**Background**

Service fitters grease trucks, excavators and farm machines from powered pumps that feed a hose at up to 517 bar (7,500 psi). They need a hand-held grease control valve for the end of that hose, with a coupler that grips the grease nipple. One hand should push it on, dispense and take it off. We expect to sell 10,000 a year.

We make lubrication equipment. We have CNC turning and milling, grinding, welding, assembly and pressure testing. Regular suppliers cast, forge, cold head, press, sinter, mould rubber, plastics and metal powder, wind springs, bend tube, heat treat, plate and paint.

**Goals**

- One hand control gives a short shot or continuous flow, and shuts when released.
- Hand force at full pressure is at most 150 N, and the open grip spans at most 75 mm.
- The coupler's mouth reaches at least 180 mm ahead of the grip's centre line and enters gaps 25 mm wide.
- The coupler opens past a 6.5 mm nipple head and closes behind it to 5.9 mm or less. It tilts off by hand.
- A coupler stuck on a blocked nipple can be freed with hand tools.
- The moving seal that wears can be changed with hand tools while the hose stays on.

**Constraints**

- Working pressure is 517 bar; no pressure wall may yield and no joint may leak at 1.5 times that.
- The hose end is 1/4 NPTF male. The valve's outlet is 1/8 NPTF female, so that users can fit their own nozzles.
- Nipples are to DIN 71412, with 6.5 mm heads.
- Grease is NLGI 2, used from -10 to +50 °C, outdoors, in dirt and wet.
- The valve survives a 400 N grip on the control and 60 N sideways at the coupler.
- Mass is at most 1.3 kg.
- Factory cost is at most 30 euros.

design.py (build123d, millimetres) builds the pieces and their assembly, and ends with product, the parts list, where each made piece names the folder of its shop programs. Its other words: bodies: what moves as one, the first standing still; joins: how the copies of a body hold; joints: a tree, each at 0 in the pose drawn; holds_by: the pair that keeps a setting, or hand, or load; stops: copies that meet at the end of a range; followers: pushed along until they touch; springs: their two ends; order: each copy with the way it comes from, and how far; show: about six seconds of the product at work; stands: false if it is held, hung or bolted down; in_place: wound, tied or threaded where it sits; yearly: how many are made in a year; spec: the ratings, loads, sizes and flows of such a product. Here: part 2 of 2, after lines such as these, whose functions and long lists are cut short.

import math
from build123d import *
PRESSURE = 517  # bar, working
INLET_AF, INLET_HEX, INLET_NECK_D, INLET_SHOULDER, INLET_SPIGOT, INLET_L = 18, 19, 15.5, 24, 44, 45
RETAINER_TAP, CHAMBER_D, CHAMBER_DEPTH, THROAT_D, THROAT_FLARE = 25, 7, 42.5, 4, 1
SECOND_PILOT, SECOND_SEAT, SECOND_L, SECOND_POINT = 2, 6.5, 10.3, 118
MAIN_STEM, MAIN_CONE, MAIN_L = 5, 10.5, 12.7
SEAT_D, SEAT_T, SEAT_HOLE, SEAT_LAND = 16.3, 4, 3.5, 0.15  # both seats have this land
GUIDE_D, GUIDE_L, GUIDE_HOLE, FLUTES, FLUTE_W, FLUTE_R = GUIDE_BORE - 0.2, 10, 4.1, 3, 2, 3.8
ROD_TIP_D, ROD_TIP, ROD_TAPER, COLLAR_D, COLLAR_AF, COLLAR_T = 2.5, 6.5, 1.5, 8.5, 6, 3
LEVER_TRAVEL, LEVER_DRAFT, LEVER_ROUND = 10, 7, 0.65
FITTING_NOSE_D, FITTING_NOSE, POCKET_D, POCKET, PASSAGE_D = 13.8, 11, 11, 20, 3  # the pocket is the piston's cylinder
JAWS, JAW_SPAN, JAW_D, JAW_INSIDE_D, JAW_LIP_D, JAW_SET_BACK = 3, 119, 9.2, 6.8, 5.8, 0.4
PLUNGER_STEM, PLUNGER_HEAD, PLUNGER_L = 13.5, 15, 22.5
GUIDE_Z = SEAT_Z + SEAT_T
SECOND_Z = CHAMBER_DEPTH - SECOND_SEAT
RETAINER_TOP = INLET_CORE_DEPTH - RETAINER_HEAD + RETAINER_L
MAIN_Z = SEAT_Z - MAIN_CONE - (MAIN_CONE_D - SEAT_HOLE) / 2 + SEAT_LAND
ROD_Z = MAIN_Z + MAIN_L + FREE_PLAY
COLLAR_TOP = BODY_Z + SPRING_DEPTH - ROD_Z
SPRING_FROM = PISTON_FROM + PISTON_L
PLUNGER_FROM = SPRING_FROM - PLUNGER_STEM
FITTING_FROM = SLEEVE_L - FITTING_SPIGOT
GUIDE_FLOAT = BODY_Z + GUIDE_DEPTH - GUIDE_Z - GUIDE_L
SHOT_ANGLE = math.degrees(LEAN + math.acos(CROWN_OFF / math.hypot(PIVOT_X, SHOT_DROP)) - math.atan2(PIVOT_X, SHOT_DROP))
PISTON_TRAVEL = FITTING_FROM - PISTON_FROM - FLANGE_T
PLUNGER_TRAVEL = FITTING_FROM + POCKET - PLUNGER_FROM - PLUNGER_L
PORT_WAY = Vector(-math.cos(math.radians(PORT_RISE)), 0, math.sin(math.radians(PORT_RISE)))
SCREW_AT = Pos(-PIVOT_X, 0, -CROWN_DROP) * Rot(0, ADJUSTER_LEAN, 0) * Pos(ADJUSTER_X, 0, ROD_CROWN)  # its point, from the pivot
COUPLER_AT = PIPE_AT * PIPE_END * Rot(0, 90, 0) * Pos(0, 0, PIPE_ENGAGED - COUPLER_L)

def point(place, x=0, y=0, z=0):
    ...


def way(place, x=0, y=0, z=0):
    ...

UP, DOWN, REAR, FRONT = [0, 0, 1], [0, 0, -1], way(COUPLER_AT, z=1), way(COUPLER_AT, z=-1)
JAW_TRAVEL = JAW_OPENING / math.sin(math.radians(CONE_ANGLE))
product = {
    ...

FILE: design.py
    "stops": [
        {"joint": "squeeze", "at": 0, "between": ["Lever-1", "Extension-1"]},
        {"joint": "squeeze", "at": LEVER_TRAVEL, "between": ["Lever-1", "Body-1"]},
        {"joint": "rod", "at": 0, "between": ["Valve rod-1", "Body-1"]},
        {"joint": "guide", "at": 0, "between": ["Rod guide-1", "Seat washer-1"]},
        {"joint": "guide", "at": GUIDE_FLOAT, "between": ["Rod guide-1", "Body-1"]},
        {"joint": "main valve", "at": 0, "between": ["Main valve-1", "Seat washer-1"]},
        {"joint": "second valve", "at": 0, "between": ["Second valve-1", "Inlet piece-1"]},
        {"joint": "piston", "at": 0, "between": ["Ring piston-1", "Jaw-1"]},  # it bears on all three jaws, short of the sleeve's shoulder
        {"joint": "piston", "at": PISTON_TRAVEL, "between": ["Ring piston-1", "Coupler fitting-1"]},
        {"joint": "plunger", "at": 0, "between": ["Sealing plunger-1", "Ring piston-1"]},
        {"joint": "plunger", "at": PLUNGER_TRAVEL, "between": ["Sealing plunger-1", "Coupler fitting-1"]},
        *[{"joint": f"jaw {k}", "at": 0, "between": [f"Jaw-{k}", f"Jaw-{k % JAWS + 1}"]} for k in range(1, JAWS + 1)],
        *[{"joint": f"jaw {k}", "at": JAW_TRAVEL, "between": [f"Jaw-{k}", "Coupler sleeve-1"]} for k in range(1, JAWS + 1)],
    ],
    "followers": [
        {"joint": "rod", "between": ["Valve rod-1", "Adjusting screw-1"], "toward": -1},
        {"joint": "main valve", "between": ["Main valve-1", "Valve rod-1"], "toward": -1},
        {"joint": "second valve", "between": ["Second valve-1", "Main valve-1"], "toward": -1},
        {"joint": "piston", "between": ["Ring piston-1", "Jaw-1", "Jaw-2", "Jaw-3"], "toward": -1},
    ],
    "springs": [
        {"copy": "Rod spring-1", "from": ["guide", [0, 0, GUIDE_Z + GUIDE_L]], "to": ["rod", [0, 0, ROD_Z + COLLAR_TOP - COLLAR_T]]},
        {"copy": "Main spring-1", "from": ["frame", [0, 0, INLET_SPIGOT]], "to": ["main valve", [0, 0, MAIN_Z + MAIN_STEM]]},
        {"copy": "Strong spring-1", "from": ["frame", [0, 0, RETAINER_TOP]], "to": ["second valve", [0, 0, SECOND_Z + SECOND_PILOT]]},
        {"copy": "Coupler spring-1", "from": ["frame", point(COUPLER_AT, z=FITTING_FROM + POCKET)], "to": ["piston", point(COUPLER_AT, z=SPRING_FROM)]},
        {"copy": "Plunger spring-1", "from": ["frame", point(COUPLER_AT, z=FITTING_FROM + POCKET)], "to": ["plunger", point(COUPLER_AT, z=PLUNGER_FROM + PLUNGER_HEAD)]},
    ],

    "order": [
        {"put": ["Body-1"]},
        {"put": ["Near link-1"], "from": [0, -1, 0], "travel": 10},
        {"put": ["Far link-1"], "from": [0, 1, 0], "travel": 10},
        {"put": ["Hand rest-1"], "from": [1, 0, 0], "travel": 20},
        *[{"put": [copy], "from": DOWN, "travel": 140} for copy in ("Valve rod-1", "Rod spring-1", "Rod guide-1", "Gasket-1", "Seat washer-1", "Gasket-2")],
        {"group": "inlet", "steps": [
            {"put": ["Inlet piece-1"]},
            *[{"put": [copy], "from": DOWN, "travel": 45} for copy in ("Second valve-1", "Strong spring-1", "Spring retainer-1")],
            *[{"put": [copy], "from": UP, "travel": 30} for copy in ("Inlet seal-1", "Bushing-1", "Main spring-1", "Main valve-1")]]},  # the spring's grip keeps the valve in
        {"put": ["@inlet"], "from": DOWN, "travel": 30},
        *[{"put": [copy], "from": UP, "travel": 50} for copy in ("V-ring-1", "Backing washer-1", "Packing plug-1")],
        {"put": ["Lever-1"], "path": [[0, 0, 10], [-30, 0, 30]]},
        {"put": ["Pivot pin-1"], "from": [0, -1, 0], "travel": 40},
        {"put": ["Pivot clip-1"], "from": UP, "travel": 15},
        {"put": ["Extension-1"], "from": list(PORT_WAY), "travel": 80},
        {"group": "piston", "steps": [
            {"put": ["Ring piston-1"]},
            *[{"put": [copy], "from": REAR, "travel": 20} for copy in ("Piston seal-1", "Plunger seal-1", "Sealing plunger-1")]]},
        {"group": "coupler", "steps": [  # built mouth up; the jaws stand on the piston, round the plunger
            {"put": ["Coupler fitting-1"]},
            *[{"put": [copy], "from": FRONT, "travel": 35} for copy in ("Coupler spring-1", "Plunger spring-1", "@piston", "Jaw-1", "Jaw-2", "Jaw-3", "Coupler sleeve-1")]]},
        {"put": ["@coupler"], "from": FRONT, "travel": 15},
        *[{"put": [copy], "from": way(SCREW_AT, z=1), "travel": 25} for copy in ("Adjusting screw-1", "Jam screw-1")],
        {"put": ["Label-1"], "in_place": "wound"},  # self-adhesive, wrapped once round the grip
    ],

    "show": [
        {"move": {f"jaw {k}": JAW_TRAVEL for k in range(1, JAWS + 1)}, "seconds": 0.6},
        {"move": {**{f"jaw {k}": 0 for k in range(1, JAWS + 1)}, "plunger": 1}, "seconds": 0.4},
        {"move": {"squeeze": SHOT_ANGLE}, "seconds": 1},  # one shot
        {"move": {"squeeze": 0}, "seconds": 0.8},
        {"move": {"squeeze": LEVER_TRAVEL}, "seconds": 1.4},  # continuous flow
        {"move": {"squeeze": LEVER_TRAVEL}, "seconds": 1},
        {"move": {"squeeze": 0, "plunger": 0}, "seconds": 0.8},
    ],
    "stands": False,

    "spec": {
        "grams": 1300,  # at most
        "mates": [["Inlet piece-1", "1/4 NPT"]],
        "loads": [{"joint": "squeeze", "newtons": 400}, {"on": "Coupler sleeve-1", "newtons": 60, "way": [0, 1, 0]},  # a full grip, and a wrist's full force
                  *[{"in": copy, "bar": PRESSURE} for copy in ("Body-1", "Inlet piece-1", "Bushing-1", "Extension-1", "Coupler fitting-1")]],
        "work": [{"drive": "squeeze", "by": "hand", "out": "rod", "travel": 2, "newtons": round(PRESSURE / 10 * math.pi / 4 * (THROAT_D + SEAT_LAND) ** 2)}],
        "flows": [{"of": "grease", "bar": PRESSURE, "bore": 2, "in": [0, 0, 3], "out": point(COUPLER_AT, z=PLUNGER_FROM + 2), "open": {"squeeze": opens}, "shut": {"squeeze": shuts}}
                  for opens, shuts in ((LEVER_TRAVEL, 0), (0.65 * SHOT_ANGLE, SHOT_ANGLE))],  # continuous flow; the shot, from its middle to its end
    },
}
